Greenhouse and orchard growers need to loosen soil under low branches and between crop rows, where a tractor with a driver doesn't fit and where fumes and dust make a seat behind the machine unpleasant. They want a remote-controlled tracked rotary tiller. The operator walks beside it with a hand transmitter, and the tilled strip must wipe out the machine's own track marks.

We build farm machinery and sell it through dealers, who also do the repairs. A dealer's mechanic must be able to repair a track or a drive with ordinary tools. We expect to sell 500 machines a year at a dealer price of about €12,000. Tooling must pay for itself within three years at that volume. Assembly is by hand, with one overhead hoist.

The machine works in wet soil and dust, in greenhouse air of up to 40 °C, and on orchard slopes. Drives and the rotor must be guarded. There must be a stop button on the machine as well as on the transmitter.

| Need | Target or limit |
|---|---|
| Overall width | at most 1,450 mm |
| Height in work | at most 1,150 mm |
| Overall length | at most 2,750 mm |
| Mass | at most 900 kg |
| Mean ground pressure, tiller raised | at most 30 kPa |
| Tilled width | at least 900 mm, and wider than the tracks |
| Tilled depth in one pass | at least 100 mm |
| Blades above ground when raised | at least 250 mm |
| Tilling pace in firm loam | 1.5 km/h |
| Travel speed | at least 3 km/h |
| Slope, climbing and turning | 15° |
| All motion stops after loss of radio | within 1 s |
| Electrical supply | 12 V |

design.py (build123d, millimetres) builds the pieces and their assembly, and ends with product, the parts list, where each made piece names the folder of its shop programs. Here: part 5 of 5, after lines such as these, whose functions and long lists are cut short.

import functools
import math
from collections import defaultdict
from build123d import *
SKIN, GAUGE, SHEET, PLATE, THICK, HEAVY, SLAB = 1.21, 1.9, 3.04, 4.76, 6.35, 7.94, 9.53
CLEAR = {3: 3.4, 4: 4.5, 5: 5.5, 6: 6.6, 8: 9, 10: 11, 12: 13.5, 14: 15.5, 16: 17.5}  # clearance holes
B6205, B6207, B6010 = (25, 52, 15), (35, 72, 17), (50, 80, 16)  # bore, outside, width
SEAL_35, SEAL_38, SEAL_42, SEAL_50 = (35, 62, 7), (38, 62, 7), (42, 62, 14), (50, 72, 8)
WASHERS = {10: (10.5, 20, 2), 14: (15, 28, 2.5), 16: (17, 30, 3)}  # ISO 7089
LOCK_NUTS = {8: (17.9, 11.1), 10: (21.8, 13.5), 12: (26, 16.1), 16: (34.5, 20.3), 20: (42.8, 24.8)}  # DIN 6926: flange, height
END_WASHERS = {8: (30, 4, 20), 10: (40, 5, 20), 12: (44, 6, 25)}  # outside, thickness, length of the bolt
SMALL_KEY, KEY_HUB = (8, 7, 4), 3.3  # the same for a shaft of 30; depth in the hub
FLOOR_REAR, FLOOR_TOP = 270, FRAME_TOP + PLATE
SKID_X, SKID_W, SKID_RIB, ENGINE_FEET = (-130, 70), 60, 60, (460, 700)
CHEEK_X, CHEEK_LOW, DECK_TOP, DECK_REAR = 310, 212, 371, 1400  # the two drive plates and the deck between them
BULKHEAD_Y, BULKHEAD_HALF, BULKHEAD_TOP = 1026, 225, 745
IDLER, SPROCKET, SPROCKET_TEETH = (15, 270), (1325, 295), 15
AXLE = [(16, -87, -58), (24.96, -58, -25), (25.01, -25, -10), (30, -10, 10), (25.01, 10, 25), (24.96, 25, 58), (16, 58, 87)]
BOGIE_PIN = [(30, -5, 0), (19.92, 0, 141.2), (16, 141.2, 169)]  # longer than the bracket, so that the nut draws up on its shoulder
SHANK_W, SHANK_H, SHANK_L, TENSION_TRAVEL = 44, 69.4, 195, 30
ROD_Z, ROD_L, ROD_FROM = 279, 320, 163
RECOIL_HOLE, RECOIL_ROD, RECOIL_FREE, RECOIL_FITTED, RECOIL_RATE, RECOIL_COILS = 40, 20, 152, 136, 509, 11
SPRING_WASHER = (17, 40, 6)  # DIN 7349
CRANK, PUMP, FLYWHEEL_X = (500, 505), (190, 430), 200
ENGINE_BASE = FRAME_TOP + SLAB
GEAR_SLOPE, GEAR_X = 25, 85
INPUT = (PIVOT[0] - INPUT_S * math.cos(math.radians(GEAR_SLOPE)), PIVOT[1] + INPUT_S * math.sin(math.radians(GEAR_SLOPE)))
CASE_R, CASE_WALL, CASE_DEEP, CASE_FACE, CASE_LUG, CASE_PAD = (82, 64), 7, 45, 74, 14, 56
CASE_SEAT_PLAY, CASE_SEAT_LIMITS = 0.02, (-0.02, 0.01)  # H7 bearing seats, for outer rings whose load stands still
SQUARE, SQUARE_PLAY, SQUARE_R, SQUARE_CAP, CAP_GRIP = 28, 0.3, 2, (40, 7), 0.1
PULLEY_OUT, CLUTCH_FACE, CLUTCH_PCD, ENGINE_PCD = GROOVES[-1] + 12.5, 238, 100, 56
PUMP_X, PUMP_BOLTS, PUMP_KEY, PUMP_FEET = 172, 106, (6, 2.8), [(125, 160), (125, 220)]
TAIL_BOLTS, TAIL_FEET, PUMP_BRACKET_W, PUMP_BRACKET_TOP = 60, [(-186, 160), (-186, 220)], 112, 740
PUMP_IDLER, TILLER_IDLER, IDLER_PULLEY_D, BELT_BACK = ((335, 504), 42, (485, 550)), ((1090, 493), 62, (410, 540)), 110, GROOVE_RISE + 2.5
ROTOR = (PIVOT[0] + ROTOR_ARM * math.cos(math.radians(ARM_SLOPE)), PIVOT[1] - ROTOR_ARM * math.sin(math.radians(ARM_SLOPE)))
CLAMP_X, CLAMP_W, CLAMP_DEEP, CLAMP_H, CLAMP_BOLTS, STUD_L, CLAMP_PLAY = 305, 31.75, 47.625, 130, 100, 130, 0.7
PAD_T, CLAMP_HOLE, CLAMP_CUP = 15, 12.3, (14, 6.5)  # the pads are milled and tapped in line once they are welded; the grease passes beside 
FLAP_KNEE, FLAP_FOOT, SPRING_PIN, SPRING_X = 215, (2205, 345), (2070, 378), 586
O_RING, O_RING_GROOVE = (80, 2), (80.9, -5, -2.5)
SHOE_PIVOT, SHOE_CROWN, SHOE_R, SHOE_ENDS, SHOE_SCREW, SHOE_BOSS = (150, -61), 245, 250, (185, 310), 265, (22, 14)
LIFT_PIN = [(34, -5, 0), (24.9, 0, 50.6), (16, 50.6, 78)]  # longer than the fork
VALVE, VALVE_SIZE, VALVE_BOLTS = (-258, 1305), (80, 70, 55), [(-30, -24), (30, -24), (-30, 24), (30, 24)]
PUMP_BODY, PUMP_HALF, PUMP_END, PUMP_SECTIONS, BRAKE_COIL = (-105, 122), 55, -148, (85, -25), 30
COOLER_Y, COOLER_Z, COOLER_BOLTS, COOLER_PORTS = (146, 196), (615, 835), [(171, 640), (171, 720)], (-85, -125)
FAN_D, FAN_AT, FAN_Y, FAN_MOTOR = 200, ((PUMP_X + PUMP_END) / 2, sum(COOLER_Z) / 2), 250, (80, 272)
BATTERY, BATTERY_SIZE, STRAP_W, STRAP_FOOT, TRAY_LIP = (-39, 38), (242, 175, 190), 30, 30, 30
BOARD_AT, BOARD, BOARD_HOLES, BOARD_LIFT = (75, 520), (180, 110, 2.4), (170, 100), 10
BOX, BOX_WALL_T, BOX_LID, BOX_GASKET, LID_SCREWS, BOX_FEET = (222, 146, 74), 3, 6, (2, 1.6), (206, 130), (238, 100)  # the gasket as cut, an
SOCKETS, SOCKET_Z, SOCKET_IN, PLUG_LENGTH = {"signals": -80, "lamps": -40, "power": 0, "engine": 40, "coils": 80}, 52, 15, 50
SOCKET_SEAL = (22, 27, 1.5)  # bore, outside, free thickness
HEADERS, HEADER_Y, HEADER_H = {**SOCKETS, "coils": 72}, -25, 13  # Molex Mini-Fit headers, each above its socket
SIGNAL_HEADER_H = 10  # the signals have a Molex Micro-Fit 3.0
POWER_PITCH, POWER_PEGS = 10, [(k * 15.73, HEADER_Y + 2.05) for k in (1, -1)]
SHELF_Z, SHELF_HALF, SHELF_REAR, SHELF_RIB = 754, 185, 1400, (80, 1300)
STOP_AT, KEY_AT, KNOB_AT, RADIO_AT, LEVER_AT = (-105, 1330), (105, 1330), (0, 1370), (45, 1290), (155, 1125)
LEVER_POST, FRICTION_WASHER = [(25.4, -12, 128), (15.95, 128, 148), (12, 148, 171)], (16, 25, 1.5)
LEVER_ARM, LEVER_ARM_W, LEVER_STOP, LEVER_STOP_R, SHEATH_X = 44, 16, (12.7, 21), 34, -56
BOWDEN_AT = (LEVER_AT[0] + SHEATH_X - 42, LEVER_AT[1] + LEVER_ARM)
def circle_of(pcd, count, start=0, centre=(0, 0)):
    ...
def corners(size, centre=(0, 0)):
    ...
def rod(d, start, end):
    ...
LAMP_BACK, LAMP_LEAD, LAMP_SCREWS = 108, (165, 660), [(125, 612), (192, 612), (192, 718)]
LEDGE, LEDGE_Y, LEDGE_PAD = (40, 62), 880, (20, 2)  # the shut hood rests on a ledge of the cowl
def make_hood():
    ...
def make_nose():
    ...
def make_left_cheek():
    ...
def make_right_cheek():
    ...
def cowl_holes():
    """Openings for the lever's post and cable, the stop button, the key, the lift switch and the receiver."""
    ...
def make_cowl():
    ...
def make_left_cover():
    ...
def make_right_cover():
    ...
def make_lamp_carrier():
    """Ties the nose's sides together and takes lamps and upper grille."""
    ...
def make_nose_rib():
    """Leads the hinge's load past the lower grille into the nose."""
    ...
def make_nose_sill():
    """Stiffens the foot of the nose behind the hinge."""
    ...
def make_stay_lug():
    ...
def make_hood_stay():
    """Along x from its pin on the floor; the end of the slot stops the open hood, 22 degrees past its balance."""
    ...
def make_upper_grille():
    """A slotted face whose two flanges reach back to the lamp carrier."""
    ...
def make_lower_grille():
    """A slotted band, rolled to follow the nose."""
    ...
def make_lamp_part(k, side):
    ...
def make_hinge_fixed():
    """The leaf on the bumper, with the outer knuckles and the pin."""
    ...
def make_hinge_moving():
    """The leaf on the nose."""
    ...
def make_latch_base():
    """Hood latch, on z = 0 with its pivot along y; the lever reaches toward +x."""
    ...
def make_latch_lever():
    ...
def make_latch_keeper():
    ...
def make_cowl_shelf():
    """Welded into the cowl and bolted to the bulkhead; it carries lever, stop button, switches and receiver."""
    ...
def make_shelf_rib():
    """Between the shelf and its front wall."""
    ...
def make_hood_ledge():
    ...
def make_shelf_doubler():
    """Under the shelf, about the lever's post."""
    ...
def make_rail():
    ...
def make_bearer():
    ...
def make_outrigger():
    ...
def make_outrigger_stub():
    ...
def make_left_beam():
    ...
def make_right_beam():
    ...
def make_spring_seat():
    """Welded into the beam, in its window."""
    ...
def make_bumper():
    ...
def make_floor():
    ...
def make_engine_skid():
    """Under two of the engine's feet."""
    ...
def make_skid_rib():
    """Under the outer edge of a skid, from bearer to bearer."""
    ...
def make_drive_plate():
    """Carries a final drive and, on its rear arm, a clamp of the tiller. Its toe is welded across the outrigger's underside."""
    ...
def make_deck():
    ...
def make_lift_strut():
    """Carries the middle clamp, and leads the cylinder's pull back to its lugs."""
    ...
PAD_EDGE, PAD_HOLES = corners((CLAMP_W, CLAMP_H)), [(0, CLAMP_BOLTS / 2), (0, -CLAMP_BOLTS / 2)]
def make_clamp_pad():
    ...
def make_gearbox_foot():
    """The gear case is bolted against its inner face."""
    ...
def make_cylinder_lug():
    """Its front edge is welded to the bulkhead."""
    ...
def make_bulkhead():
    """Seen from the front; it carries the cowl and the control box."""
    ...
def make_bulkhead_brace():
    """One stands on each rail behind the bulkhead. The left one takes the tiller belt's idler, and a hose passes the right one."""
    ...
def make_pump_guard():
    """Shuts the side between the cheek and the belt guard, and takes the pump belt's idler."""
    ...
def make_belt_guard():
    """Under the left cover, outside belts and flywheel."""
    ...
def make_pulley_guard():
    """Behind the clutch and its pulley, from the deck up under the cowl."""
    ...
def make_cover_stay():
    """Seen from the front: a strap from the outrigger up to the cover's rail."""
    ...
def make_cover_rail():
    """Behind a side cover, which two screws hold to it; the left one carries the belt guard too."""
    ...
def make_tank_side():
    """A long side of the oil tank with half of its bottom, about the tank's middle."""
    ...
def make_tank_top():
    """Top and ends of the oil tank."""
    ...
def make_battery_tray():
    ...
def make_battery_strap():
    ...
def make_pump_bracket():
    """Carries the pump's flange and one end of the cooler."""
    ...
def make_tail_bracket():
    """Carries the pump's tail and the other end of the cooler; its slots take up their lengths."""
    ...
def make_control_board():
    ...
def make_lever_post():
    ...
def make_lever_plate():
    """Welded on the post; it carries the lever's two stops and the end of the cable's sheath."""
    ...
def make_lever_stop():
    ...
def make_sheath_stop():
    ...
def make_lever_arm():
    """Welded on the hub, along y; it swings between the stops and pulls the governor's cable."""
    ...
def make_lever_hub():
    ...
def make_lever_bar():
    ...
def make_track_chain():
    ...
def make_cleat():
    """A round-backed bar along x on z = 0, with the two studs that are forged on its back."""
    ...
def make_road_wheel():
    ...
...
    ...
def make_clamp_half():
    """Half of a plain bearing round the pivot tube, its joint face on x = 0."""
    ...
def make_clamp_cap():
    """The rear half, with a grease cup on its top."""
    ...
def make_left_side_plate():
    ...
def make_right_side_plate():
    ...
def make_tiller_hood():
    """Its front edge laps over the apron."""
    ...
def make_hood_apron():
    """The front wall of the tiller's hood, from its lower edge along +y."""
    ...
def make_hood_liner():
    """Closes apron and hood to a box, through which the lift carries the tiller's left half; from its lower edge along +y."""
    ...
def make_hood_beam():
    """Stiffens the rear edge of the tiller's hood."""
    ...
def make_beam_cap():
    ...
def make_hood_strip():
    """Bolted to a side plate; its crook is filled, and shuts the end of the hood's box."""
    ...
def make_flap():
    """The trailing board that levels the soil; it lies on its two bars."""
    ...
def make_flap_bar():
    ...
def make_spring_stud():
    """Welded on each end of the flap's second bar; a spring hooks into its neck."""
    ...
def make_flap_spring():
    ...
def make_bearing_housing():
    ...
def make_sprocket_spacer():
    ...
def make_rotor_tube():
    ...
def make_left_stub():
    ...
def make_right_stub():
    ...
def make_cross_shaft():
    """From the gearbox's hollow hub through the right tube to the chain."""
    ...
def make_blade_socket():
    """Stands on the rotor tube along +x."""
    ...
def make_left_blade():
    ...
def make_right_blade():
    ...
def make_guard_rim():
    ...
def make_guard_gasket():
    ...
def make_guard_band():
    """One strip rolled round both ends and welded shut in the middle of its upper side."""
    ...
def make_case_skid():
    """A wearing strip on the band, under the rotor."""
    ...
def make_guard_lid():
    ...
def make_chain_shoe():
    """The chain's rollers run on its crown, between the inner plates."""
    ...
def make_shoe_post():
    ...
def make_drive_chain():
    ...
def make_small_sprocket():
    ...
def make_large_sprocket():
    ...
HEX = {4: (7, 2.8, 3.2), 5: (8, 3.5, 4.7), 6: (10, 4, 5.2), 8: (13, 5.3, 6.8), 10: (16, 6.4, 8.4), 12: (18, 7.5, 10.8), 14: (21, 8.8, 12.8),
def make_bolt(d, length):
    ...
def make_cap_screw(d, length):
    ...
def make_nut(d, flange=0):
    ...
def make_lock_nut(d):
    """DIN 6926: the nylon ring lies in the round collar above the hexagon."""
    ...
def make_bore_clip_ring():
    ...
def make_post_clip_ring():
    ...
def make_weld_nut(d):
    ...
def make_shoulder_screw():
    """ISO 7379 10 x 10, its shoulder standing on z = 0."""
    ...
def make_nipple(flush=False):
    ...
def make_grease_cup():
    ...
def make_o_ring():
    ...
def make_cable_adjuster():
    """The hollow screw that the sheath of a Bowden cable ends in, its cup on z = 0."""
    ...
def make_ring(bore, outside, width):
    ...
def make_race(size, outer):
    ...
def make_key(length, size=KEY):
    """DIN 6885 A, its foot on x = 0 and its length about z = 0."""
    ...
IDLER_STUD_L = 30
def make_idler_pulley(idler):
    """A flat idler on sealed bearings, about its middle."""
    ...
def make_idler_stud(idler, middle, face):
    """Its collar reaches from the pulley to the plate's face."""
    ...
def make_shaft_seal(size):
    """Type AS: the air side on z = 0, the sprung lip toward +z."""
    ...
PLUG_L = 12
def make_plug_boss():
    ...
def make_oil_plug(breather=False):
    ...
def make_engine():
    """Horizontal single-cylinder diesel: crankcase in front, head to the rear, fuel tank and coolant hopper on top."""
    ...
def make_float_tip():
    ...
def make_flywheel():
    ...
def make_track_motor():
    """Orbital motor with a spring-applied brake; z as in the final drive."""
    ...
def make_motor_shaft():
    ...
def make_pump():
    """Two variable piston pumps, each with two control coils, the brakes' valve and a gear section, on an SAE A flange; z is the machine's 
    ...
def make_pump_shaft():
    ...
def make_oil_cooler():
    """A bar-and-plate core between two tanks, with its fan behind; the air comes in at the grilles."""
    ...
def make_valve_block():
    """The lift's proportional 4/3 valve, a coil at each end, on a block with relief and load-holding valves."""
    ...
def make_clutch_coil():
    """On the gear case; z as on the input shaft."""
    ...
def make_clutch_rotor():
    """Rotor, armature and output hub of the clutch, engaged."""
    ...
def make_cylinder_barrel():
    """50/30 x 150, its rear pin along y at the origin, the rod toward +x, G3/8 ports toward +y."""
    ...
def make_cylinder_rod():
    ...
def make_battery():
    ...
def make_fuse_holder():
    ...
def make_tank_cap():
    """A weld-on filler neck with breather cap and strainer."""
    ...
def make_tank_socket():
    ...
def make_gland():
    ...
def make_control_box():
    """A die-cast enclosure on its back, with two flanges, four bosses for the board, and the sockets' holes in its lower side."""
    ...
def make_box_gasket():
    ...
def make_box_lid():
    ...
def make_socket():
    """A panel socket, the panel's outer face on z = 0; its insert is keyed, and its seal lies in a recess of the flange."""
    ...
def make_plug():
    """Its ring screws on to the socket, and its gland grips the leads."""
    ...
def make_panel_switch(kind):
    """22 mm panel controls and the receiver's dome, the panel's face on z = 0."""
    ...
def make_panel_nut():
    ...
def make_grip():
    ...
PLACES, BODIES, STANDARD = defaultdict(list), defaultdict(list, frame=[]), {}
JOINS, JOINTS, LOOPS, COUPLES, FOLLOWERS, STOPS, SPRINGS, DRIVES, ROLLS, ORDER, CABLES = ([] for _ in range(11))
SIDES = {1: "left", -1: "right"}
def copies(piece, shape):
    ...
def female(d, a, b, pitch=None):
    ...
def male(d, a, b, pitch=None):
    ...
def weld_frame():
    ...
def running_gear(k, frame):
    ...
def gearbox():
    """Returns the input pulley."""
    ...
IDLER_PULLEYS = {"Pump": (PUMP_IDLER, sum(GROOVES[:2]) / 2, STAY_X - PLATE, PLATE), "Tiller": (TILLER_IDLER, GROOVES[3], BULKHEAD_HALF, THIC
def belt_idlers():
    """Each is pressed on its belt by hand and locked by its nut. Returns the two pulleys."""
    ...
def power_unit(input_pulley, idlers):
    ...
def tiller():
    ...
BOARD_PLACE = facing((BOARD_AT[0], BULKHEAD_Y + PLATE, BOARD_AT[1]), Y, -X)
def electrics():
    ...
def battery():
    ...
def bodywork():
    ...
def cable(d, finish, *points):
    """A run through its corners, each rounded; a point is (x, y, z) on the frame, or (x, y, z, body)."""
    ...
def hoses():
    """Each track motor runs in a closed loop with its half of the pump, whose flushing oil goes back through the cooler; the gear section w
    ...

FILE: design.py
def wiring():
    """The loom: each socket of the control box has a pigtail to its header on the board. Conduit and ties are left out"""
    def plug(name, dx, dy, low):
        x, y = BOARD_AT[0] - SOCKETS[name] + dx, BULKHEAD_Y + PLATE + SOCKET_Z + dy
        return (x, y, BOARD_AT[1] - BOX[1] / 2 - PLUG_LENGTH), (x, y, low)

    def pigtail(name, dx=0, pin=0):
        x, top = HEADERS[name] + pin, BOARD_LIFT + BOARD[2] + (SIGNAL_HEADER_H if name == "signals" else HEADER_H)
        corners_in_box = [(SOCKETS[name] + dx, SOCKET_IN - BOX[1] / 2, SOCKET_Z), (x, HEADER_Y, SOCKET_Z), (x, HEADER_Y, top)]
        return [tuple((BOARD_PLACE * Pos(*p)).position) for p in corners_in_box]

    red, black = lambda d, *points: cable(d, "red plastic", *points), lambda d, *points: cable(d, "black plastic", *points)
    plus, minus, post_y, post_z = BATTERY[0] + 95, BATTERY[0] - 95, BATTERY[1] + 60, FLOOR_TOP + BATTERY_SIZE[2] + 12
    fuse, under = BATTERY[0] + 20, SHELF_Z - 42
    red(12, (plus, post_y + 8.5, post_z), (plus, 160, post_z), (plus, 160, CRANK[1] + 95), (plus, CRANK[0] - 237.5, CRANK[1] + 95))
    black(12, (minus, post_y + 8.5, post_z), (minus, CRANK[0] - 160, post_z))
    red(5, (plus, post_y - 8.5, post_z), (plus, BATTERY[1], post_z), (fuse + 30, BATTERY[1], post_z))
    red(5, (fuse - 30, BATTERY[1], post_z), (-188, BATTERY[1], post_z), (-188, 200, post_z), (-215, 400, 650), (-215, 720, 650), (-240, 1000, 650), (-240, 1250, 684),
        (KEY_AT[0], 1250, 684), (KEY_AT[0], KEY_AT[1] - 6, 684), (KEY_AT[0], KEY_AT[1] - 6, under))
    for name in ("signals", "lamps", "engine", "coils"):
        black(7, *pigtail(name))
    for wire, k in ((red, -1), (black, 0), (red, 1)):
        wire(5, *pigtail("power", 5.5 * k, POWER_PITCH * k))
    red(5, *plug("power", -3, 3, 360), (72, 1150, 360), (72, 1150, 665), (KEY_AT[0] + 6, KEY_AT[1], 665), (KEY_AT[0] + 6, KEY_AT[1], under))
    red(3, (KEY_AT[0] - 5, KEY_AT[1] + 3, under), (KEY_AT[0] - 5, KEY_AT[1] + 3, 694), (STOP_AT[0] + 5, STOP_AT[1] + 3, 694), (STOP_AT[0] + 5, STOP_AT[1] + 3, under))
    red(3, *plug("power", 3, 3, 366), (78, 1135, 366), (78, 1135, 694), (STOP_AT[0] - 5, 1200, 694), (STOP_AT[0] - 5, STOP_AT[1], 694), (STOP_AT[0] - 5, STOP_AT[1], under))
    black(5, *plug("power", 0, -3, 345), (75, CRANK[0] + 235, 345))
    black(5, *plug("engine", 0, -3, 354), (35, 940, 354), (152, 880, 354), (152, 800, 354), (152, 800, 480), (75, 800, 480))
    black(4.5, *plug("engine", 0, 3, 374), (35, 1175, 374), (175, 1195, 374), (175, 1195, INPUT[1]), (175, INPUT[0] - 78, INPUT[1]))
    forward = lambda n, lane: (*plug("lamps", 5 * n, 0, 334), (BOARD_AT[0] - SOCKETS["lamps"] + 5 * n, 990 + 7 * n, 334), (lane, 940 + 7 * n, 334), (lane, 880, 324))
    for k, n in ((1, 0), (-1, 1)):
        x, z, lane, y = k * LAMP_LEAD[0], LAMP_LEAD[1], 238 + 6 * n, 125 + 5 * n
        # Between its last tie on the floor and its first in the nose, the lead lies in a loose loop that the open hood draws out.
        loop = [(lane - 36, -30, 364), (lane - 36, 50, 364), (lane - 36, 50, 398, "hood"), (lane - 36, -30, 398, "hood")]
        black(4.5, *forward(n, lane), (lane, 320, 324), (lane, 230, 324), (lane - 30, 60, 324), (lane - 36, -30, 330), *loop, (lane - 36, -30, 440, "hood"),
              (lane - 36, y, 535, "hood"), (lane - 36, y, z, "hood"), (x, y, z, "hood"), (x, LAMP_BACK, z, "hood"))
    black(4.5, *forward(-1, 232), (232, 262, 324), (150, 262, 324), (150, 262, FAN_AT[1]), (FAN_AT[0] + FAN_MOTOR[0] / 2, 262, FAN_AT[1]))
    black(4, *plug("signals", -3, 0, 368), (152, 1130, 368), (152, 1130, 674), (RADIO_AT[0], 1220, 674), (*RADIO_AT, 674), (*RADIO_AT, under))
    black(4, *plug("signals", 3, 0, 360), (158, 1142, 360), (158, 1142, 655), (KNOB_AT[0], 1250, 655), (*KNOB_AT, 655), (*KNOB_AT, under))
    black(8, *plug("coils", 0, -4, 364), (-5, 1000, 364), (225, 950, 364), (225, 800, 326), (225, 275, 326), (70, 275, 326), (70, PUMP[0], 326), (70, PUMP[0], PUMP[1] - PUMP_HALF))
    for n, end in enumerate((-1, 1)):
        y, lane, high = VALVE[1] + 65 * end, -14 - 6 * n, 516 + 8 * n
        black(4.5, *plug("coils", -2.6 * end, 3.5, 372 - 6 * n), (lane, 1140, 372 - 6 * n), (lane, 1140, high), (lane, y, high), (VALVE[0], y, high), (VALVE[0], y, DECK_TOP + VALVE_SIZE[2] + 40))
    height = SHELF_Z + LEVER_POST[0][2] + 6
    cup = (LEVER_AT[0] + SHEATH_X - 12, BOWDEN_AT[1], height)  # the Bowden cable to the governor: its wire, then its sheath
    cable(1.5, "steel", (LEVER_AT[0] - LEVER_ARM_W / 2, BOWDEN_AT[1], height, "throttle"), cup)
    hole, normal, _ = cowl_holes()[1]
    black(5, cup, (*BOWDEN_AT, height), tuple(hole + normal * 60), tuple(hole - normal * 55), (0, 1020, 775), (0, 900, 775), (0, 900, 610))


def lay_out():
    frame = weld_frame()
    tracks = [running_gear(k, frame[k]) for k in SIDES]
    idlers = belt_idlers()
    electrics()
    power_unit(gearbox(), idlers)
    tiller()
    battery()
    ORDER.extend(tracks[0] + tracks[1])
    bodywork()
    hoses()
    wiring()


def outside_threads(steps, *which):
    return [male(steps[k][0], (0, 0, steps[k][2 if k else 1]), (0, 0, steps[k][1 if k else 2])) for k in which]

# The threads that the machines cut on pieces that move or clamp, in each piece's own coordinates.
PLANNED = {
    "Axle": outside_threads(AXLE, 0, -1),
    "Bogie pin": outside_threads(BOGIE_PIN, -1) + [female(6, (0, 0, BOGIE_PIN[0][1]), (0, 0, BOGIE_PIN[0][1] + 8))],
    "Lift pin": outside_threads(LIFT_PIN, -1),
    "Clamp pad": [female(12, (*p, PAD_T), (*p, 0)) for p in PAD_HOLES],
    **{f"{word.capitalize()} side plate": [female(10, (*SPRING_PIN, 0), (*SPRING_PIN, HEAVY))] for word in SIDES.values()},
    "Idler carrier": [female(16, (SHANK_L, ROD_Z - IDLER[1], 0), (SHANK_L - 82, ROD_Z - IDLER[1], 0))],
}


if __name__ == "__main__":
    lay_out()
    assembly = Compound(children=[
        *copies("Outrigger", make_outrigger()),  # Outrigger
        *copies("Rail", make_rail()),  # Rail
        *copies("Bearer", make_bearer()),  # Bearer
        *copies("Outrigger stub", make_outrigger_stub()),  # Outrigger stub
        *copies("Left beam", make_left_beam()),  # Left beam
        *copies("Spring seat", make_spring_seat()),  # Spring seat
        *copies("Bogie bracket", make_bogie_bracket()),  # Bogie bracket
        *copies("Gusset", make_gusset()),  # Gusset
        *copies("Low gusset", make_low_gusset()),  # Low gusset
        *copies("Weld nut M6", make_weld_nut(6)),  # Weld nut M6
        *copies("Drive plate", make_drive_plate()),  # Drive plate
        *copies("Clamp pad", make_clamp_pad()),  # Clamp pad
        *copies("Cover stay", make_cover_stay()),  # Cover stay
        *copies("Cover rail", make_cover_rail()),  # Cover rail
        *copies("Weld nut M8", make_weld_nut(8)),  # Weld nut M8
        *copies("Right beam", make_right_beam()),  # Right beam
        *copies("Deck", make_deck()),  # Deck
        *copies("Gearbox foot", make_gearbox_foot()),  # Gearbox foot
        *copies("Cylinder lug", make_cylinder_lug()),  # Cylinder lug
        *copies("Lift strut", make_lift_strut()),  # Lift strut
        *copies("Bulkhead", make_bulkhead()),  # Bulkhead
        *copies("Bulkhead brace", make_bulkhead_brace()),  # Bulkhead brace
        *copies("Pump guard", make_pump_guard()),  # Pump guard
        *copies("Bumper", make_bumper()),  # Bumper
        *copies("Floor", make_floor()),  # Floor
        *copies("Engine skid", make_engine_skid()),  # Engine skid
        *copies("Skid rib", make_skid_rib()),  # Skid rib
        *copies("Tank side", make_tank_side()),  # Tank side
        *copies("Tank top", make_tank_top()),  # Tank top
        *copies("Tank filler", make_tank_cap()),  # Tank filler
        *copies("Tank socket", make_tank_socket()),  # Tank socket
        *copies("Drain boss", make_plug_boss()),  # Drain boss
        *copies("Weld nut M10", make_weld_nut(10)),  # Weld nut M10
        *copies("Stay lug", make_stay_lug()),  # Stay lug
        *copies("Battery tray", make_battery_tray()),  # Battery tray
        *copies("Oil plug", make_oil_plug()),  # Oil plug
        *copies("Track chain", make_track_chain()),  # Track chain
        *copies("Track sprocket", make_track_sprocket()),  # Track sprocket
        *copies("Rocker", make_rocker()),  # Rocker
        *copies("Axle", make_axle()),  # Axle
        *copies("Bearing 6205 outer", make_race(B6205, True)),  # Bearing 6205 outer
        *copies("Bearing 6205 inner", make_race(B6205, False)),  # Bearing 6205 inner
        *copies("Road wheel", make_road_wheel()),  # Road wheel
        *copies("Flange nut M16", make_lock_nut(16)),  # Flange nut M16
        *copies("Bogie pin", make_bogie_pin()),  # Bogie pin
        *copies("Washer M16", make_ring(*WASHERS[16])),  # Washer M16
        *copies("Flush nipple", make_nipple(flush=True)),  # Flush nipple
        *copies("Idler carrier", make_idler_carrier()),  # Idler carrier
        *copies("Idler wheel", make_idler_wheel()),  # Idler wheel
        *copies("Tension rod", rod(16, (0, 0, 0), (0, 0, -ROD_L))),  # Tension rod
        *copies("Spring collar", make_nut(16, LOCK_NUTS[16][0])),  # Spring collar
        *copies("Recoil spring", make_recoil_spring()),  # Recoil spring
        *copies("Stop tube", make_stop_tube()),  # Stop tube
        *copies("Spring washer", make_ring(*SPRING_WASHER)),  # Spring washer
        *copies("Spring guide", make_spring_guide()),  # Spring guide
        *copies("Nut M16", make_nut(16)),  # Nut M16
        *copies("Axle housing", make_axle_housing()),  # Axle housing
        *copies("Drive shaft", make_drive_shaft()),  # Drive shaft
        *copies("Bearing 6207 outer", make_race(B6207, True)),  # Bearing 6207 outer
        *copies("Bearing 6207 inner", make_race(B6207, False)),  # Bearing 6207 inner
        *copies("Seal 50", make_shaft_seal(SEAL_50)),  # Seal 50
        *copies("Drive spacer", make_drive_spacer()),  # Drive spacer
        *copies("Bolt M10x25", make_bolt(10, 25)),  # Bolt M10x25
        *copies("Key 56", make_key(56)),  # Key 56
        *copies("Sprocket hub", make_sprocket_hub()),  # Sprocket hub
        *copies("Cap screw M10x30", make_cap_screw(10, 30)),  # Cap screw M10x30
        *copies("Flange nut M20", make_lock_nut(20)),  # Flange nut M20
        *copies("Track motor", make_track_motor()),  # Track motor
        *copies("Track motor shaft", make_motor_shaft()),  # Track motor shaft
        *copies("Cap screw M12x30", make_cap_screw(12, 30)),  # Cap screw M12x30
        *copies("Cleat", make_cleat()),  # Cleat
        *copies("Pump idler", make_idler_pulley(PUMP_IDLER)),  # Pump idler
        *copies("Pump idler stud", make_idler_stud(*IDLER_PULLEYS["Pump"][:3])),  # Pump idler stud
        *copies("Tiller idler", make_idler_pulley(TILLER_IDLER)),  # Tiller idler
        *copies("Tiller idler stud", make_idler_stud(*IDLER_PULLEYS["Tiller"][:3])),  # Tiller idler stud
        *copies("Control board", make_control_board()),  # Control board
        *copies("Cap screw M3x8", make_cap_screw(3, 8)),  # Cap screw M3x8
        *copies("Control box", make_control_box()),  # Control box
        *copies("Socket", make_socket()),  # Socket
        *copies("Socket seal", make_ring(*SOCKET_SEAL)),  # Socket seal
        *copies("Plug", make_plug()),  # Plug
        *copies("Box gasket", make_box_gasket()),  # Box gasket
        *copies("Box lid", make_box_lid()),  # Box lid
        *copies("Cap screw M4x16", make_cap_screw(4, 16)),  # Cap screw M4x16
        *copies("Grommet", make_gland()),  # Grommet
        *copies("Gear case", make_gear_case()),  # Gear case
        *copies("Output gear", make_output_gear()),  # Output gear
        *copies("Lay shaft", make_lay_shaft()),  # Lay shaft
        *copies("Input shaft", make_input_shaft()),  # Input shaft
        *copies("Lay wheel", make_lay_wheel()),  # Lay wheel
        *copies("Lay pinion", make_lay_pinion()),  # Lay pinion
        *copies("Bearing 6010 outer", make_race(B6010, True)),  # Bearing 6010 outer
        *copies("Bearing 6010 inner", make_race(B6010, False)),  # Bearing 6010 inner
        *copies("Key 80", make_key(80)),  # Key 80
        *copies("Dowel", make_ring(0, 8, 24)),  # Dowel
        *copies("Seal 35", make_shaft_seal(SEAL_35)),  # Seal 35
        *copies("End cap", make_ring(0, *SEAL_35[1:])),  # End cap
        *copies("Breather plug", make_oil_plug(breather=True)),  # Breather plug
        *copies("Hub cap", make_ring(0, SQUARE_CAP[0] + CAP_GRIP, SQUARE_CAP[1])),  # Hub cap
        *copies("Bolt M10x45", make_bolt(10, 45)),  # Bolt M10x45
        *copies("Bolt M10x60", make_bolt(10, 60)),  # Bolt M10x60
        *copies("Key 50", make_key(50, SMALL_KEY)),  # Key 50
        *copies("Flange nut M8", make_lock_nut(8)),  # Flange nut M8
        *copies("Clutch coil", make_clutch_coil()),  # Clutch coil
        *copies("Cap screw M8x16", make_cap_screw(8, 16)),  # Cap screw M8x16
        *copies("Clutch rotor", make_clutch_rotor()),  # Clutch rotor
        *copies("Input pulley", make_input_pulley()),  # Input pulley
        *copies("Bolt M8x25", make_bolt(8, 25)),  # Bolt M8x25
        *copies("End washer M12", make_ring(CLEAR[12], *END_WASHERS[12][:2])),  # End washer M12
        *copies("Bolt M12x25", make_bolt(12, 25)),  # Bolt M12x25
        *copies("Engine", make_engine()),  # Engine
        *copies("Engine flywheel", make_flywheel()),  # Engine flywheel
        *copies("Float tip", make_float_tip()),  # Float tip
        *copies("Engine pulley", make_engine_pulley()),  # Engine pulley
        *copies("Pump pulley", make_pump_pulley()),  # Pump pulley
        *copies("Washer M14", make_ring(*WASHERS[14])),  # Washer M14
        *copies("Bolt M14x35", make_bolt(14, 35)),  # Bolt M14x35
        *copies("Pump bracket", make_pump_bracket()),  # Pump bracket
        *copies("Pump", make_pump()),  # Pump
        *copies("Pump shaft", make_pump_shaft()),  # Pump shaft
        *copies("Bolt M10x40", make_bolt(10, 40)),  # Bolt M10x40
        *copies("Tail bracket", make_tail_bracket()),  # Tail bracket
        *copies("Oil cooler", make_oil_cooler()),  # Oil cooler
        *copies("Bolt M10x35", make_bolt(10, 35)),  # Bolt M10x35
        *copies("Flange nut M10", make_lock_nut(10)),  # Flange nut M10
        *copies("End washer M8", make_ring(CLEAR[8], *END_WASHERS[8][:2])),  # End washer M8
        *copies("Bolt M8x20", make_bolt(8, 20)),  # Bolt M8x20
        *copies("Washer M10", make_ring(*WASHERS[10])),  # Washer M10
        *copies("Pump belt", make_pump_belt()),  # Pump belt
        *copies("Tiller belt", make_tiller_belt()),  # Tiller belt
        *copies("Pulley guard", make_pulley_guard()),  # Pulley guard
        *copies("Belt guard", make_belt_guard()),  # Belt guard
        *copies("Valve block", make_valve_block()),  # Valve block
        *copies("Cap screw M8x65", make_cap_screw(8, 65)),  # Cap screw M8x65
        *copies("Rotor tube", make_rotor_tube()),  # Rotor tube
        *copies("Left stub", make_left_stub()),  # Left stub
        *copies("Right stub", make_right_stub()),  # Right stub
        *copies("Blade socket", make_blade_socket()),  # Blade socket
        *copies("Left blade", make_left_blade()),  # Left blade
        *copies("Right blade", make_right_blade()),  # Right blade
        *copies("Tiller hood", make_tiller_hood()),  # Tiller hood
        *copies("Hood apron", make_hood_apron()),  # Hood apron
        *copies("Hood liner", make_hood_liner()),  # Hood liner
        *copies("Hood strip", make_hood_strip()),  # Hood strip
        *copies("Flap", make_flap()),  # Flap
        *copies("Flap bar", make_flap_bar()),  # Flap bar
        *copies("Spring stud", make_spring_stud()),  # Spring stud
        *copies("Hood beam", make_hood_beam()),  # Hood beam
        *copies("Beam cap", make_beam_cap()),  # Beam cap
        *copies("Cross shaft", make_cross_shaft()),  # Cross shaft
        *copies("Left side plate", make_left_side_plate()),  # Left side plate
        *copies("Bolt M8x16", make_bolt(8, 16)),  # Bolt M8x16
        *copies("Left tube", make_left_tube()),  # Left tube
        *copies("Tube flange", make_tube_flange()),  # Tube flange
        *copies("Tube collar", make_tube_collar()),  # Tube collar
        *copies("Bolt M8x35", make_bolt(8, 35)),  # Bolt M8x35
        *copies("Bearing housing", make_bearing_housing()),  # Bearing housing
        *copies("Seal 42", make_shaft_seal(SEAL_42)),  # Seal 42
        *copies("Seal 38", make_shaft_seal(SEAL_38)),  # Seal 38
        *copies("Housing O-ring", make_o_ring()),  # Housing O-ring
        *copies("Bore circlip", make_bore_clip_ring()),  # Bore circlip
        *copies("Housing cap", make_ring(0, B6207[1], 7)),  # Housing cap
        *copies("Sprocket spacer", make_sprocket_spacer()),  # Sprocket spacer
        *copies("Nut M10", make_nut(10)),  # Nut M10
        *copies("Flap spring", make_flap_spring()),  # Flap spring
        *copies("Right side plate", make_right_side_plate()),  # Right side plate
        *copies("Right tube", make_right_tube()),  # Right tube
        *copies("Lift arm", make_lift_arm()),  # Lift arm
        *copies("Bolt M8x18", make_bolt(8, 18)),  # Bolt M8x18
        *copies("Clamp stud", rod(12, (0, 0, 0), (0, 0, -STUD_L))),  # Clamp stud
        *copies("Clamp half", make_clamp_half()),  # Clamp half
        *copies("Clamp cap", make_clamp_cap()),  # Clamp cap
        *copies("Grease cup", make_grease_cup()),  # Grease cup
        *copies("Flange nut M12", make_lock_nut(12)),  # Flange nut M12
        *copies("Grease nipple", make_nipple()),  # Grease nipple
        *copies("End washer M10", make_ring(CLEAR[10], *END_WASHERS[10][:2])),  # End washer M10
        *copies("Bolt M10x20", make_bolt(10, 20)),  # Bolt M10x20
        *copies("Small sprocket", make_small_sprocket()),  # Small sprocket
        *copies("Key 36", make_key(36)),  # Key 36
        *copies("Large sprocket", make_large_sprocket()),  # Large sprocket
        *copies("Drive chain", make_drive_chain()),  # Drive chain
        *copies("Shoe post", make_shoe_post()),  # Shoe post
        *copies("Chain shoe", make_chain_shoe()),  # Chain shoe
        *copies("Post circlip", make_post_clip_ring()),  # Post circlip
        *copies("Guard rim", make_guard_rim()),  # Guard rim
        *copies("Guard band", make_guard_band()),  # Guard band
        *copies("Guard lid", make_guard_lid()),  # Guard lid
        *copies("Guard gasket", make_guard_gasket()),  # Guard gasket
        *copies("Plug boss", make_plug_boss()),  # Plug boss
        *copies("Case skid", make_case_skid()),  # Case skid
        *copies("Screw boss", make_ring(12, *SHOE_BOSS)),  # Screw boss
        *copies("Bolt M12x80", make_bolt(12, 80)),  # Bolt M12x80
        *copies("Sealing nut", make_nut(12)),  # Sealing nut
        *copies("Bolt M8x14", make_bolt(8, 14)),  # Bolt M8x14
        *copies("Cylinder barrel", make_cylinder_barrel()),  # Cylinder barrel
        *copies("Cylinder rod", make_cylinder_rod()),  # Cylinder rod
        *copies("Lift pin", make_lift_pin()),  # Lift pin
        *copies("Battery strap", make_battery_strap()),  # Battery strap
        *copies("Battery", make_battery()),  # Battery
        *copies("Main fuse", make_fuse_holder()),  # Main fuse
        *copies("Cowl", make_cowl()),  # Cowl
        *copies("Cowl shelf", make_cowl_shelf()),  # Cowl shelf
        *copies("Shelf doubler", make_shelf_doubler()),  # Shelf doubler
        *copies("Shelf rib", make_shelf_rib()),  # Shelf rib
        *copies("Lever post", make_lever_post()),  # Lever post
        *copies("Lever plate", make_lever_plate()),  # Lever plate
        *copies("Lever stop", make_lever_stop()),  # Lever stop
        *copies("Sheath stop", make_sheath_stop()),  # Sheath stop
        *copies("Friction washer", make_ring(*FRICTION_WASHER)),  # Friction washer
        *copies("Lever hub", make_lever_hub()),  # Lever hub
        *copies("Lever arm", make_lever_arm()),  # Lever arm
        *copies("Lever bar", make_lever_bar()),  # Lever bar
        *copies("Grip", make_grip()),  # Grip
        *copies("Cable adjuster", make_cable_adjuster()),  # Cable adjuster
        *copies("Nut M6", make_nut(6)),  # Nut M6
        *copies("Hood ledge", make_hood_ledge()),  # Hood ledge
        *copies("Hood pad", make_ring(0, *LEDGE_PAD)),  # Hood pad
        *copies("Hood", make_hood()),  # Hood
        *copies("Nose", make_nose()),  # Nose
        *copies("Left cheek", make_left_cheek()),  # Left cheek
        *copies("Right cheek", make_right_cheek()),  # Right cheek
        *copies("Lamp carrier", make_lamp_carrier()),  # Lamp carrier
        *copies("Upper grille", make_upper_grille()),  # Upper grille
        *copies("Lower grille", make_lower_grille()),  # Lower grille
        *copies("Hinge fixed leaf", make_hinge_fixed()),  # Hinge fixed leaf
        *copies("Hinge moving leaf", make_hinge_moving()),  # Hinge moving leaf
        *copies("Nose sill", make_nose_sill()),  # Nose sill
        *copies("Nose rib", make_nose_rib()),  # Nose rib
        *copies("Hood stay", make_hood_stay()),  # Hood stay
        *copies("Shoulder screw", make_shoulder_screw()),  # Shoulder screw
        *copies("Nut M8", make_nut(8)),  # Nut M8
        *copies("Latch base", make_latch_base()),  # Latch base
        *copies("Latch lever", make_latch_lever()),  # Latch lever
        *copies("Latch keeper", make_latch_keeper()),  # Latch keeper
        *copies("Left lamp", make_lamp_part(0, 1)),  # Left lamp
        *copies("Left lamp bezel", make_lamp_part(1, 1)),  # Left lamp bezel
        *copies("Left lamp lens", make_lamp_part(2, 1)),  # Left lamp lens
        *copies("Left side light", make_lamp_part(3, 1)),  # Left side light
        *copies("Cap screw M5x12", make_cap_screw(5, 12)),  # Cap screw M5x12
        *copies("Right lamp", make_lamp_part(0, -1)),  # Right lamp
        *copies("Right lamp bezel", make_lamp_part(1, -1)),  # Right lamp bezel
        *copies("Right lamp lens", make_lamp_part(2, -1)),  # Right lamp lens
        *copies("Right side light", make_lamp_part(3, -1)),  # Right side light
        *copies("Stop button", make_panel_switch("stop")),  # Stop button
        *copies("Panel nut", make_panel_nut()),  # Panel nut
        *copies("Key switch", make_panel_switch("key")),  # Key switch
        *copies("Lift switch", make_panel_switch("lever")),  # Lift switch
        *copies("Receiver", make_panel_switch("dome")),  # Receiver
        *copies("Left cover", make_left_cover()),  # Left cover
        *copies("Right cover", make_right_cover()),  # Right cover
    ])

    def made(material, finish, *names, **more):
        return {name: {"folder": name.lower().replace(" ", "_"), "material": material, "finish": finish, **more} for name in names}

    def unit(sold, material, finish, parts, **more):
        return {name: {"bought": sold, "material": material, "finish": finish, "grams": grams, **more} for name, grams in parts.items()}

    def down(places, d, z0, z1):
        return [female(d, (*p, z0), (*p, z1)) for p in places]

    S235, RED, BLACK = "mild steel S235", "#c8231c paint", "#141414 paint"
    ENGINE = "diesel engine ZS1125, single cylinder, hopper-cooled, 20 kW at 2200 rpm, 12 V starter with its relay, generator 14 V 350 W, regulator and fuel solenoid"
    MOTOR, CLUTCH = "orbital hydraulic motor 250 cc, 175 bar, SAE A flange, 32 mm keyed shaft, spring-applied brake with a release port and a hand release", "electromagnetic clutch 12 V 48 W, 250 N m, bore 30"
    PUMP_UNIT = ("tandem closed-circuit piston pump 2 x 14 cc, 175 bar, four control coils and a brake release valve 12 V 18 W on one plug, charge pump, filter, "
                 "loop flushing and tow valves, 4 cc gear section, SAE A flange")
    SOCKET_UNIT = "22 mm, IP67, keyed insert, 3 ways of 40 A to 14 ways of 7.5 A"
    RAM = "welded hydraulic cylinder, bore 50, rod 30, stroke 150, long eyes for 25 mm pins, side ports, 180 bar"
    pieces = {
        **made("steel DC01", RED, "Hood", "Cowl", "Left cover", "Right cover"),
        **made("steel DC01", BLACK, "Nose", "Left cheek", "Right cheek", "Upper grille", "Lower grille"),
        **made(S235, BLACK, "Rail", "Bearer", "Outrigger", "Outrigger stub", "Spring seat", "Bumper", "Floor", "Engine skid", "Skid rib", "Drive plate", "Deck",
               "Clamp pad", "Gearbox foot", "Cylinder lug", "Bulkhead", "Cover rail", "Tank side", "Tank top", "Battery tray", "Battery strap", "Pump bracket", "Bogie bracket", "Gusset",
               "Lift strut", "Lamp carrier", "Nose rib", "Nose sill", "Stay lug", "Hood stay", "Clamp half", "Clamp cap", "Lever plate", "Lever stop", "Sheath stop",
               "Low gusset", "Bulkhead brace", "Tail bracket", "Pump guard", "Belt guard", "Pulley guard"),
        **made("structural steel S355", BLACK, "Lever post", "Left beam", "Right beam"),
        **made(S235, RED, "Cover stay", "Cowl shelf", "Shelf doubler", "Hood ledge", "Left tube", "Right tube", "Tube flange", "Tube collar", "Lift arm", "Left side plate", "Right side plate", "Tiller hood",
               "Hood strip", "Hood beam", "Beam cap", "Flap", "Flap bar", "Spring stud", "Blade socket", "Guard rim", "Guard band", "Guard lid", "Hood apron", "Hood liner", "Shelf rib", "Shoe post"),
        **made("structural steel S355", RED, "Rotor tube", "Left stub", "Case skid"),
        **made("alloy steel 42CrMo4", RED, "Right stub"),
        **made("structural steel S355", "#6d655c steel", "Cleat"),
        **made(S235, "zinc steel", "Lever hub", "Lever bar", "Lever arm", "Drive spacer", "Sprocket spacer", "Spring guide"),
        **made("steel C45", "zinc steel", "Axle", "Bogie pin", "Lift pin", "Sprocket hub"),
        **made("alloy steel 42CrMo4", "blackened steel", "Drive shaft", "Input shaft", "Lay shaft", "Lay wheel", "Lay pinion", "Output gear", "Cross shaft"),
        **made("alloy steel 42CrMo4", BLACK, "Left blade", "Right blade"),
        **made("wear steel 450 HB", BLACK, "Track sprocket"),
        **made("wear steel 450 HB", "steel", "Chain shoe"),
        **made("ductile iron", BLACK, "Road wheel", "Idler wheel", "Rocker", "Idler carrier"),
        **made("cast iron", BLACK, "Axle housing", "Gear case", "Engine pulley", "Pump pulley", "Input pulley"),
        **made("cast iron", RED, "Bearing housing"),
        **made("structural steel S355", "zinc steel", "Stop tube"),
        **made("stainless steel 304", "stainless steel", "Flap spring"),
        **made("rubber NBR", "black rubber", "Guard gasket"),
        **made("FR4", "green", "Control board"),
        **STANDARD,
        **unit("agricultural roller chain CA557, 82 pitches, wide K attachments with guide lips on each outer link", "mild steel", "#4a4540 steel", {"Track chain": 17500}),
        **unit("roller chain 16B-1, simplex, 52 pitches", "steel", "grey steel", {"Drive chain": 3600}),
        **unit("sprocket 16B-1, 13 teeth, bore 32, two keyways 10", "steel", "blackened steel", {"Small sprocket": 1400}),
        **unit("sprocket 16B-1, 17 teeth, bore 32, two keyways 10", "steel", "blackened steel", {"Large sprocket": 2100}),
        **unit("banded cogged V-belt 3 x BX86, pitch length 2227", "rubber", "black rubber", {"Tiller belt": 1500}, flexible=True),
        **unit("banded cogged V-belt 2 x BX42, pitch length 1110", "rubber", "black rubber", {"Pump belt": 490}, flexible=True),
        **unit("oil cooler, aluminium, 320 x 220 x 50, 0.1 kW/K, with a fan 12 V 60 W, its guard and thermostat", "aluminium", BLACK, {"Oil cooler": 5500},
               threads=[female(8, (face, *p), (face + way * 14, *p)) for face, way in ((PUMP_END, 1), (PUMP_X, -1)) for p in COOLER_BOLTS]),
        **unit(ENGINE, "cast iron", "#2c2f33 paint", {"Engine": 148000}, threads=down([(x, y) for x in SKID_X for y in ENGINE_FEET], 14, ENGINE_BASE, ENGINE_BASE + 26)),
        **unit(ENGINE, "cast iron", BLACK, {"Engine flywheel": 42000}, threads=down(circle_of(ENGINE_PCD, 3), 10, FLYWHEEL_X, FLYWHEEL_X - 22)),
        **unit(ENGINE, "PP", "yellow plastic", {"Float tip": 3}),
        **unit(MOTOR, "cast iron", BLACK, {"Track motor": 10500}),
        **unit(MOTOR, "steel", "steel", {"Track motor shaft": 700}),
        **unit(PUMP_UNIT, "aluminium", "aluminium", {"Pump": 16500}, threads=down(circle_of(TAIL_BOLTS, 2), 8, PUMP_END, PUMP_END + 16)),
        **unit(PUMP_UNIT, "steel", "steel", {"Pump shaft": 400}, threads=down([(0, 0)], 8, FLYWHEEL_X + 29, FLYWHEEL_X + 9)),
        **unit("hydraulic valve block, proportional 4/3 valve, two coils 12 V 18 W, relief at 150 bar, load-holding valve on the rod side and the other side open to the tank, G3/8", "steel", "grey paint", {"Valve block": 3800}),
        **unit(CLUTCH, "steel", "zinc steel", {"Clutch coil": 1900}),
        **unit(CLUTCH, "steel", "zinc steel", {"Clutch rotor": 5200}, threads=down(circle_of(CLUTCH_PCD, 4), 8, CLUTCH_FACE - GEAR_X, CLUTCH_FACE - GEAR_X - 18)),
        **unit(RAM, "steel", BLACK, {"Cylinder barrel": 3497}),
        **unit(RAM, "steel, hard chromed", "chrome", {"Cylinder rod": 2437}),
        **unit("lead-acid starter battery 12 V 60 Ah, case L2", "PP", "#27349a plastic", {"Battery": 15000}),
        **unit("fuse holder with a 30 A blade fuse, adhesive foot", "PA6", "black plastic", {"Main fuse": 40}),
        **unit("radio receiver 2.4 GHz in a 22 mm panel dome, 5 V, serial output, failsafe, paired with its two-stick hand transmitter with a stop button", "ABS", "black plastic", {"Receiver": 70}, threads=[male(22, (0, 0, 0), (0, 0, -42), 1)]),
        **unit("emergency stop button 22 mm, 40 mm head, twist release, 2 NC, 20 A", "PA6", "red plastic", {"Stop button": 60}, threads=[male(22, (0, 0, 0), (0, 0, -42), 1)]),
        **unit("key switch 22 mm, off - on, 30 A", "zinc", "chrome", {"Key switch": 80}, threads=[male(22, (0, 0, 0), (0, 0, -42), 1)]),
        **unit("lever switch 22 mm with ball knob, up - off - down, spring return", "PA6", "black plastic", {"Lift switch": 120}, threads=[male(22, (0, 0, 0), (0, 0, -42), 1)]),
        **unit("panel nut M22 x 1", "brass", "nickel", {"Panel nut": 10}, threads=[female(22, (0, 0, 0), (0, 0, 6), 1)]),
        **unit("rubber grommet for a 20 mm hole", "rubber", "black rubber", {"Grommet": 3}),
        **unit("die-cast aluminium enclosure 222 x 146 x 82, IP66, flanged base with five 22 mm holes", "aluminium A380", "grey paint", {"Control box": 950},
               threads=down(corners(BOARD_HOLES), 3, BOARD_LIFT, BOX_WALL_T) + down(corners(LID_SCREWS), 4, BOX[2], BOX[2] - 12)),
        **unit("lid of a die-cast enclosure 222 x 146", "aluminium A380", "grey paint", {"Box lid": 290}),
        **unit("lid gasket of a die-cast enclosure 222 x 146, 2 thick", "silicone", "black rubber", {"Box gasket": 8}),
        **unit(f"circular panel socket, {SOCKET_UNIT}", "PA6-GF30", "black plastic", {"Socket": 22}, threads=[male(22, (0, 0, 0), (0, 0, -SOCKET_IN), 1), male(24, (0, 0, 15), (0, 0, 3), 1.5)]),
        **unit("flat seal {} x {} x {} of a panel socket".format(*SOCKET_SEAL), "rubber NBR", "black rubber", {"Socket seal": 0.4}),
        **unit(f"circular cable plug with its gland, {SOCKET_UNIT}", "PA6-GF30", "black plastic", {"Plug": 35}, threads=[female(24, (0, 0, 4), (0, 0, 15), 1.5)]),
        **unit("weld-on tank filler with breather cap and strainer", "mild steel", BLACK, {"Tank filler": 250}),
        **unit("weld-on half coupling G1/2", "mild steel", BLACK, {"Tank socket": 60}),
        **unit("screw plug M16 x 1.5, hexagon socket 8, with a captive seal", "steel", "zinc steel", {"Oil plug": 22}, threads=[male(16, (0, 0, 0), (0, 0, -PLUG_L), 1.5)]),
        **unit("breather plug M16 x 1.5 with a captive seal", "steel", "zinc steel", {"Breather plug": 35}, threads=[male(16, (0, 0, 0), (0, 0, -PLUG_L), 1.5)]),
        **unit("cone-head lubricating nipple DIN 71412 A, M6", "steel", "zinc steel", {"Grease nipple": 3.1}, threads=[male(6, (0, 0, 0), (0, 0, -5.5))]),
        **unit("flush grease nipple M6, DIN 3405 A", "steel", "zinc steel", {"Flush nipple": 2}, threads=[male(6, (0, 0, 0), (0, 0, -5.5))]),
        **unit("screw-down grease cup DIN 3411, M6", "steel", "brass", {"Grease cup": 14}, threads=[male(6, (0, 0, 0), (0, 0, -6))]),
        **unit(f"ultra-heavy die spring for a {RECOIL_HOLE} hole and a {RECOIL_ROD} rod, {RECOIL_FREE} free, {RECOIL_RATE} N/mm, 23 of travel", "spring steel", BLACK, {"Recoil spring": 810}),
        **unit("heavy washer DIN 7349 17 x 40 x 6", "steel", "zinc steel", {"Spring washer": 48}),
        **unit("round weld nut M12, 22 x 14", "mild steel", RED, {"Screw boss": 29}, threads=down([(0, 0)], 12, SHOE_BOSS[1], 0)),
        **unit("sealing lock nut M12 with a polyamide ring", "steel", "zinc steel", {"Sealing nut": 16}, threads=down([(0, 0)], 12, 0, HEX[12][2])),
        **unit("bore circlip DIN 472 72 x 2.5, groove 75 x 2.65", "spring steel", "blackened spring steel", {"Bore circlip": 20.066}, flexible=True),
        **unit("shaft circlip DIN 471 16 x 1, groove 15.2 x 1.1", "spring steel", "blackened spring steel", {"Post circlip": 0.756}, flexible=True),
        **unit("shoulder screw 10 x 10, M8, ISO 7379, 12.9", "steel", "blackened steel", {"Shoulder screw": 21}, threads=[male(8, (0, 0, 0), (0, 0, -13))]),
        **unit("plain flange nut DIN 6923 M16, uncoated", "mild steel", "blackened steel", {"Spring collar": 48}, threads=[female(16, (0, 0, 0), (0, 0, 16))]),
        **unit("self-adhesive rubber pad 20 x 2", "rubber EPDM", "black rubber", {"Hood pad": 0.8}),
        **unit("weld-on boss M16 x 1.5", "mild steel", RED, {"Plug boss": 39}, threads=[female(16, (0, 0, PLUG_L), (0, 0, 0), 1.5)]),

        **unit("weld-on tank boss M16 x 1.5", "mild steel", BLACK, {"Drain boss": 39}, threads=[female(16, (0, 0, PLUG_L), (0, 0, 0), 1.5)]),
        **unit("Bowden cable adjuster M6 x 20", "steel", "zinc steel", {"Cable adjuster": 6}, threads=[male(6, (0, 0, 0), (0, 0, -20))]),
        **unit("rotary shaft seal 50 x 72 x 8, type AS, nbr", "rubber", "black rubber", {"Seal 50": 37.1}),
        **unit("rotary shaft seal 35 x 62 x 7, type AS, nbr", "rubber NBR", "black rubber", {"Seal 35": 30}),
        **unit("rotary shaft seal 38 x 62 x 7, type AS, nbr", "rubber NBR", "black rubber", {"Seal 38": 28}),
        **unit("cassette shaft seal 42 x 62 x 14 with mud lips, nbr", "rubber NBR", "black rubber", {"Seal 42": 60}),
        **unit("bore sealing cap 62 x 7, nbr on steel", "rubber NBR", "black rubber", {"End cap": 30}),
        **unit("bore sealing cap 72 x 7, nbr on steel", "rubber NBR", RED, {"Housing cap": 40}),
        **unit("bore sealing cap 40 x 7, nbr on steel", "rubber NBR", "black rubber", {"Hub cap": 13}),
        **unit("friction washer 16 x 25 x 1.5", "rubber NBR", "black rubber", {"Friction washer": 1}),
        **unit("handle grip for a 16 mm bar", "rubber", "black rubber", {"Grip": 90}),
        **unit("heavy hinge 108 mm, one leaf to weld on", "mild steel", BLACK, {"Hinge fixed leaf": 300, "Hinge moving leaf": 110}),
        **unit("weld-on hood latch, spring-loaded hasp", "mild steel", "zinc steel", {"Latch base": 20, "Latch lever": 18}),
        **unit("weld-on keeper for a hood latch", "mild steel", "zinc steel", {"Latch keeper": 25}),
        "Tension rod": {"bought": f"ROD M16x{ROD_L}", "finish": "blackened steel"},
        "Clamp stud": {"bought": f"ROD M12x{STUD_L}", "finish": "zinc steel"},
        "Dowel": {"bought": "ISO2338 8x24"},
        "Housing O-ring": {"bought": "ORING {}x{}".format(*O_RING)},
    }
    for word, (idler, middle, face, _) in IDLER_PULLEYS.items():
        sold, reach = f"flat belt idler {IDLER_PULLEY_D} x {idler[1]} on sealed ball bearings, with an M12 stud", abs(face - middle)
        pieces |= unit(sold, "steel", "zinc steel", {f"{word} idler": 22 * idler[1]})
        pieces |= unit(sold, "steel", "zinc steel", {f"{word} idler stud": 110 + 2 * idler[1]}, threads=[male(12, (0, 0, reach + IDLER_STUD_L), (0, 0, reach))])
    for k, word in SIDES.items():
        lamp, hand = f"tractor headlamp, {word}, 12 V 35 W with a 5 W side light", word.capitalize()
        pieces |= unit(lamp, "PBT-GF30", "chrome", {f"{hand} lamp": 420}, threads=[female(5, (k * x, LAMP_BACK, z), (k * x, LAMP_BACK - 12, z)) for x, z in LAMP_SCREWS])
        pieces |= unit(lamp, "PC", "#c9ccd2 plastic", {f"{hand} lamp bezel": 40}) | unit(lamp, "PC", "clear", {f"{hand} lamp lens": 80}) | unit(lamp, "glass", "#d8601c plastic", {f"{hand} side light": 8})
    for name, threads in PLANNED.items():
        pieces[name]["threads"] = threads

    product = {
        "name": "Remote-controlled crawler tiller",
        "yearly": 500,
        "pieces": pieces,
        "bodies": dict(BODIES),
        "joins": JOINS,
        "joints": JOINTS,
        "stops": STOPS,
        "loops": LOOPS,
        "couples": COUPLES,
        "followers": FOLLOWERS,
        "springs": SPRINGS,
        "drives": DRIVES,
        "tools": [{"on": "Rotor tube-1", "at": (0, *ROTOR), "payload_kg": 30}],  # soil that clings to the rotor
        "digs": [name for name in BODIES["rotor"] if "blade" in name],
        # Rails: 12 V from the battery (60 Ah, charged by the engine's generator through the starter cable), 30 A main fuse, 24 A at the most.
        #   KEY: key "on" -> J1.1, and back by J1.2, on 50 A contacts and 4 mm2 wire. It feeds logic, lamps and fan, 12 A.
        #   RUN: key -> stop button -> J1.3 -> the coil of relay K1, whose contact feeds everything that moves, 12 A.  5 V from U1 for controller and receiver, 0.1 A.
        # J2, fuse 10 A: Q1 to Q4 drive the pump's control coils (each track ahead and astern), Q5 the brake valve, Q6 and Q7 the lift valve; 1.5 A each, four at a time.
        #   The brakes open only while Q5 is on: they close with the sticks at rest, without the radio's signal, and at the stop button.
        # J3, fuse 7.5 A: Q8 the tiller's clutch (4 A), Q9 the fuel solenoid (1 A), Q10 the starter relay (1 A).
        # J6: Q11 the lamps (3.3 A and a 5 A fuse each); the cooler's fan (5 A, fuse 7.5 A) has its own thermostat.
        # J4: the receiver (5 V, serial line) and the lift switch (two inputs). The stop button cuts pump, brake valve, lift valve, clutch and fuel.
        # No two headers are alike: J1 is a Mini-Fit Sr; J2, J3 and J6 are Mini-Fit Jr of 14, 8 and 6 ways; J4 is a Micro-Fit 3.0.
        "cables": CABLES,
        "rolls": {"along": (0, -1, 0), "wheels": ROLLS, "driven_by": "left wheel 3"},
        "order": ORDER,
        "tolerances": {"Gear case": {"features": [{"at": (s, 0, CASE_DEEP + width / 2), "size": CASE_SEAT_LIMITS} for s, (_, _, width), _ in CASE_SEATS]}},
        "show": [
            {"move": {"left track": 90, "right track": 90, "rotor": 360}, "seconds": 1, "steady": True},
            {"move": {"lift": -28, "flap": 20, "rotor": 1080}, "seconds": 1.3},
            {"move": {"left track": 450, "right track": 450, "rotor": 2520}, "seconds": 2.4, "steady": True},
            {"move": {"lift": 20, "flap": 0, "rotor": 2880}, "seconds": 1.6},
            {"move": {"left track": 270, "right track": 270, "lift": 0}, "seconds": 1},
        ],
        "spec": {"grams": 780000, "volts": 12},
    }
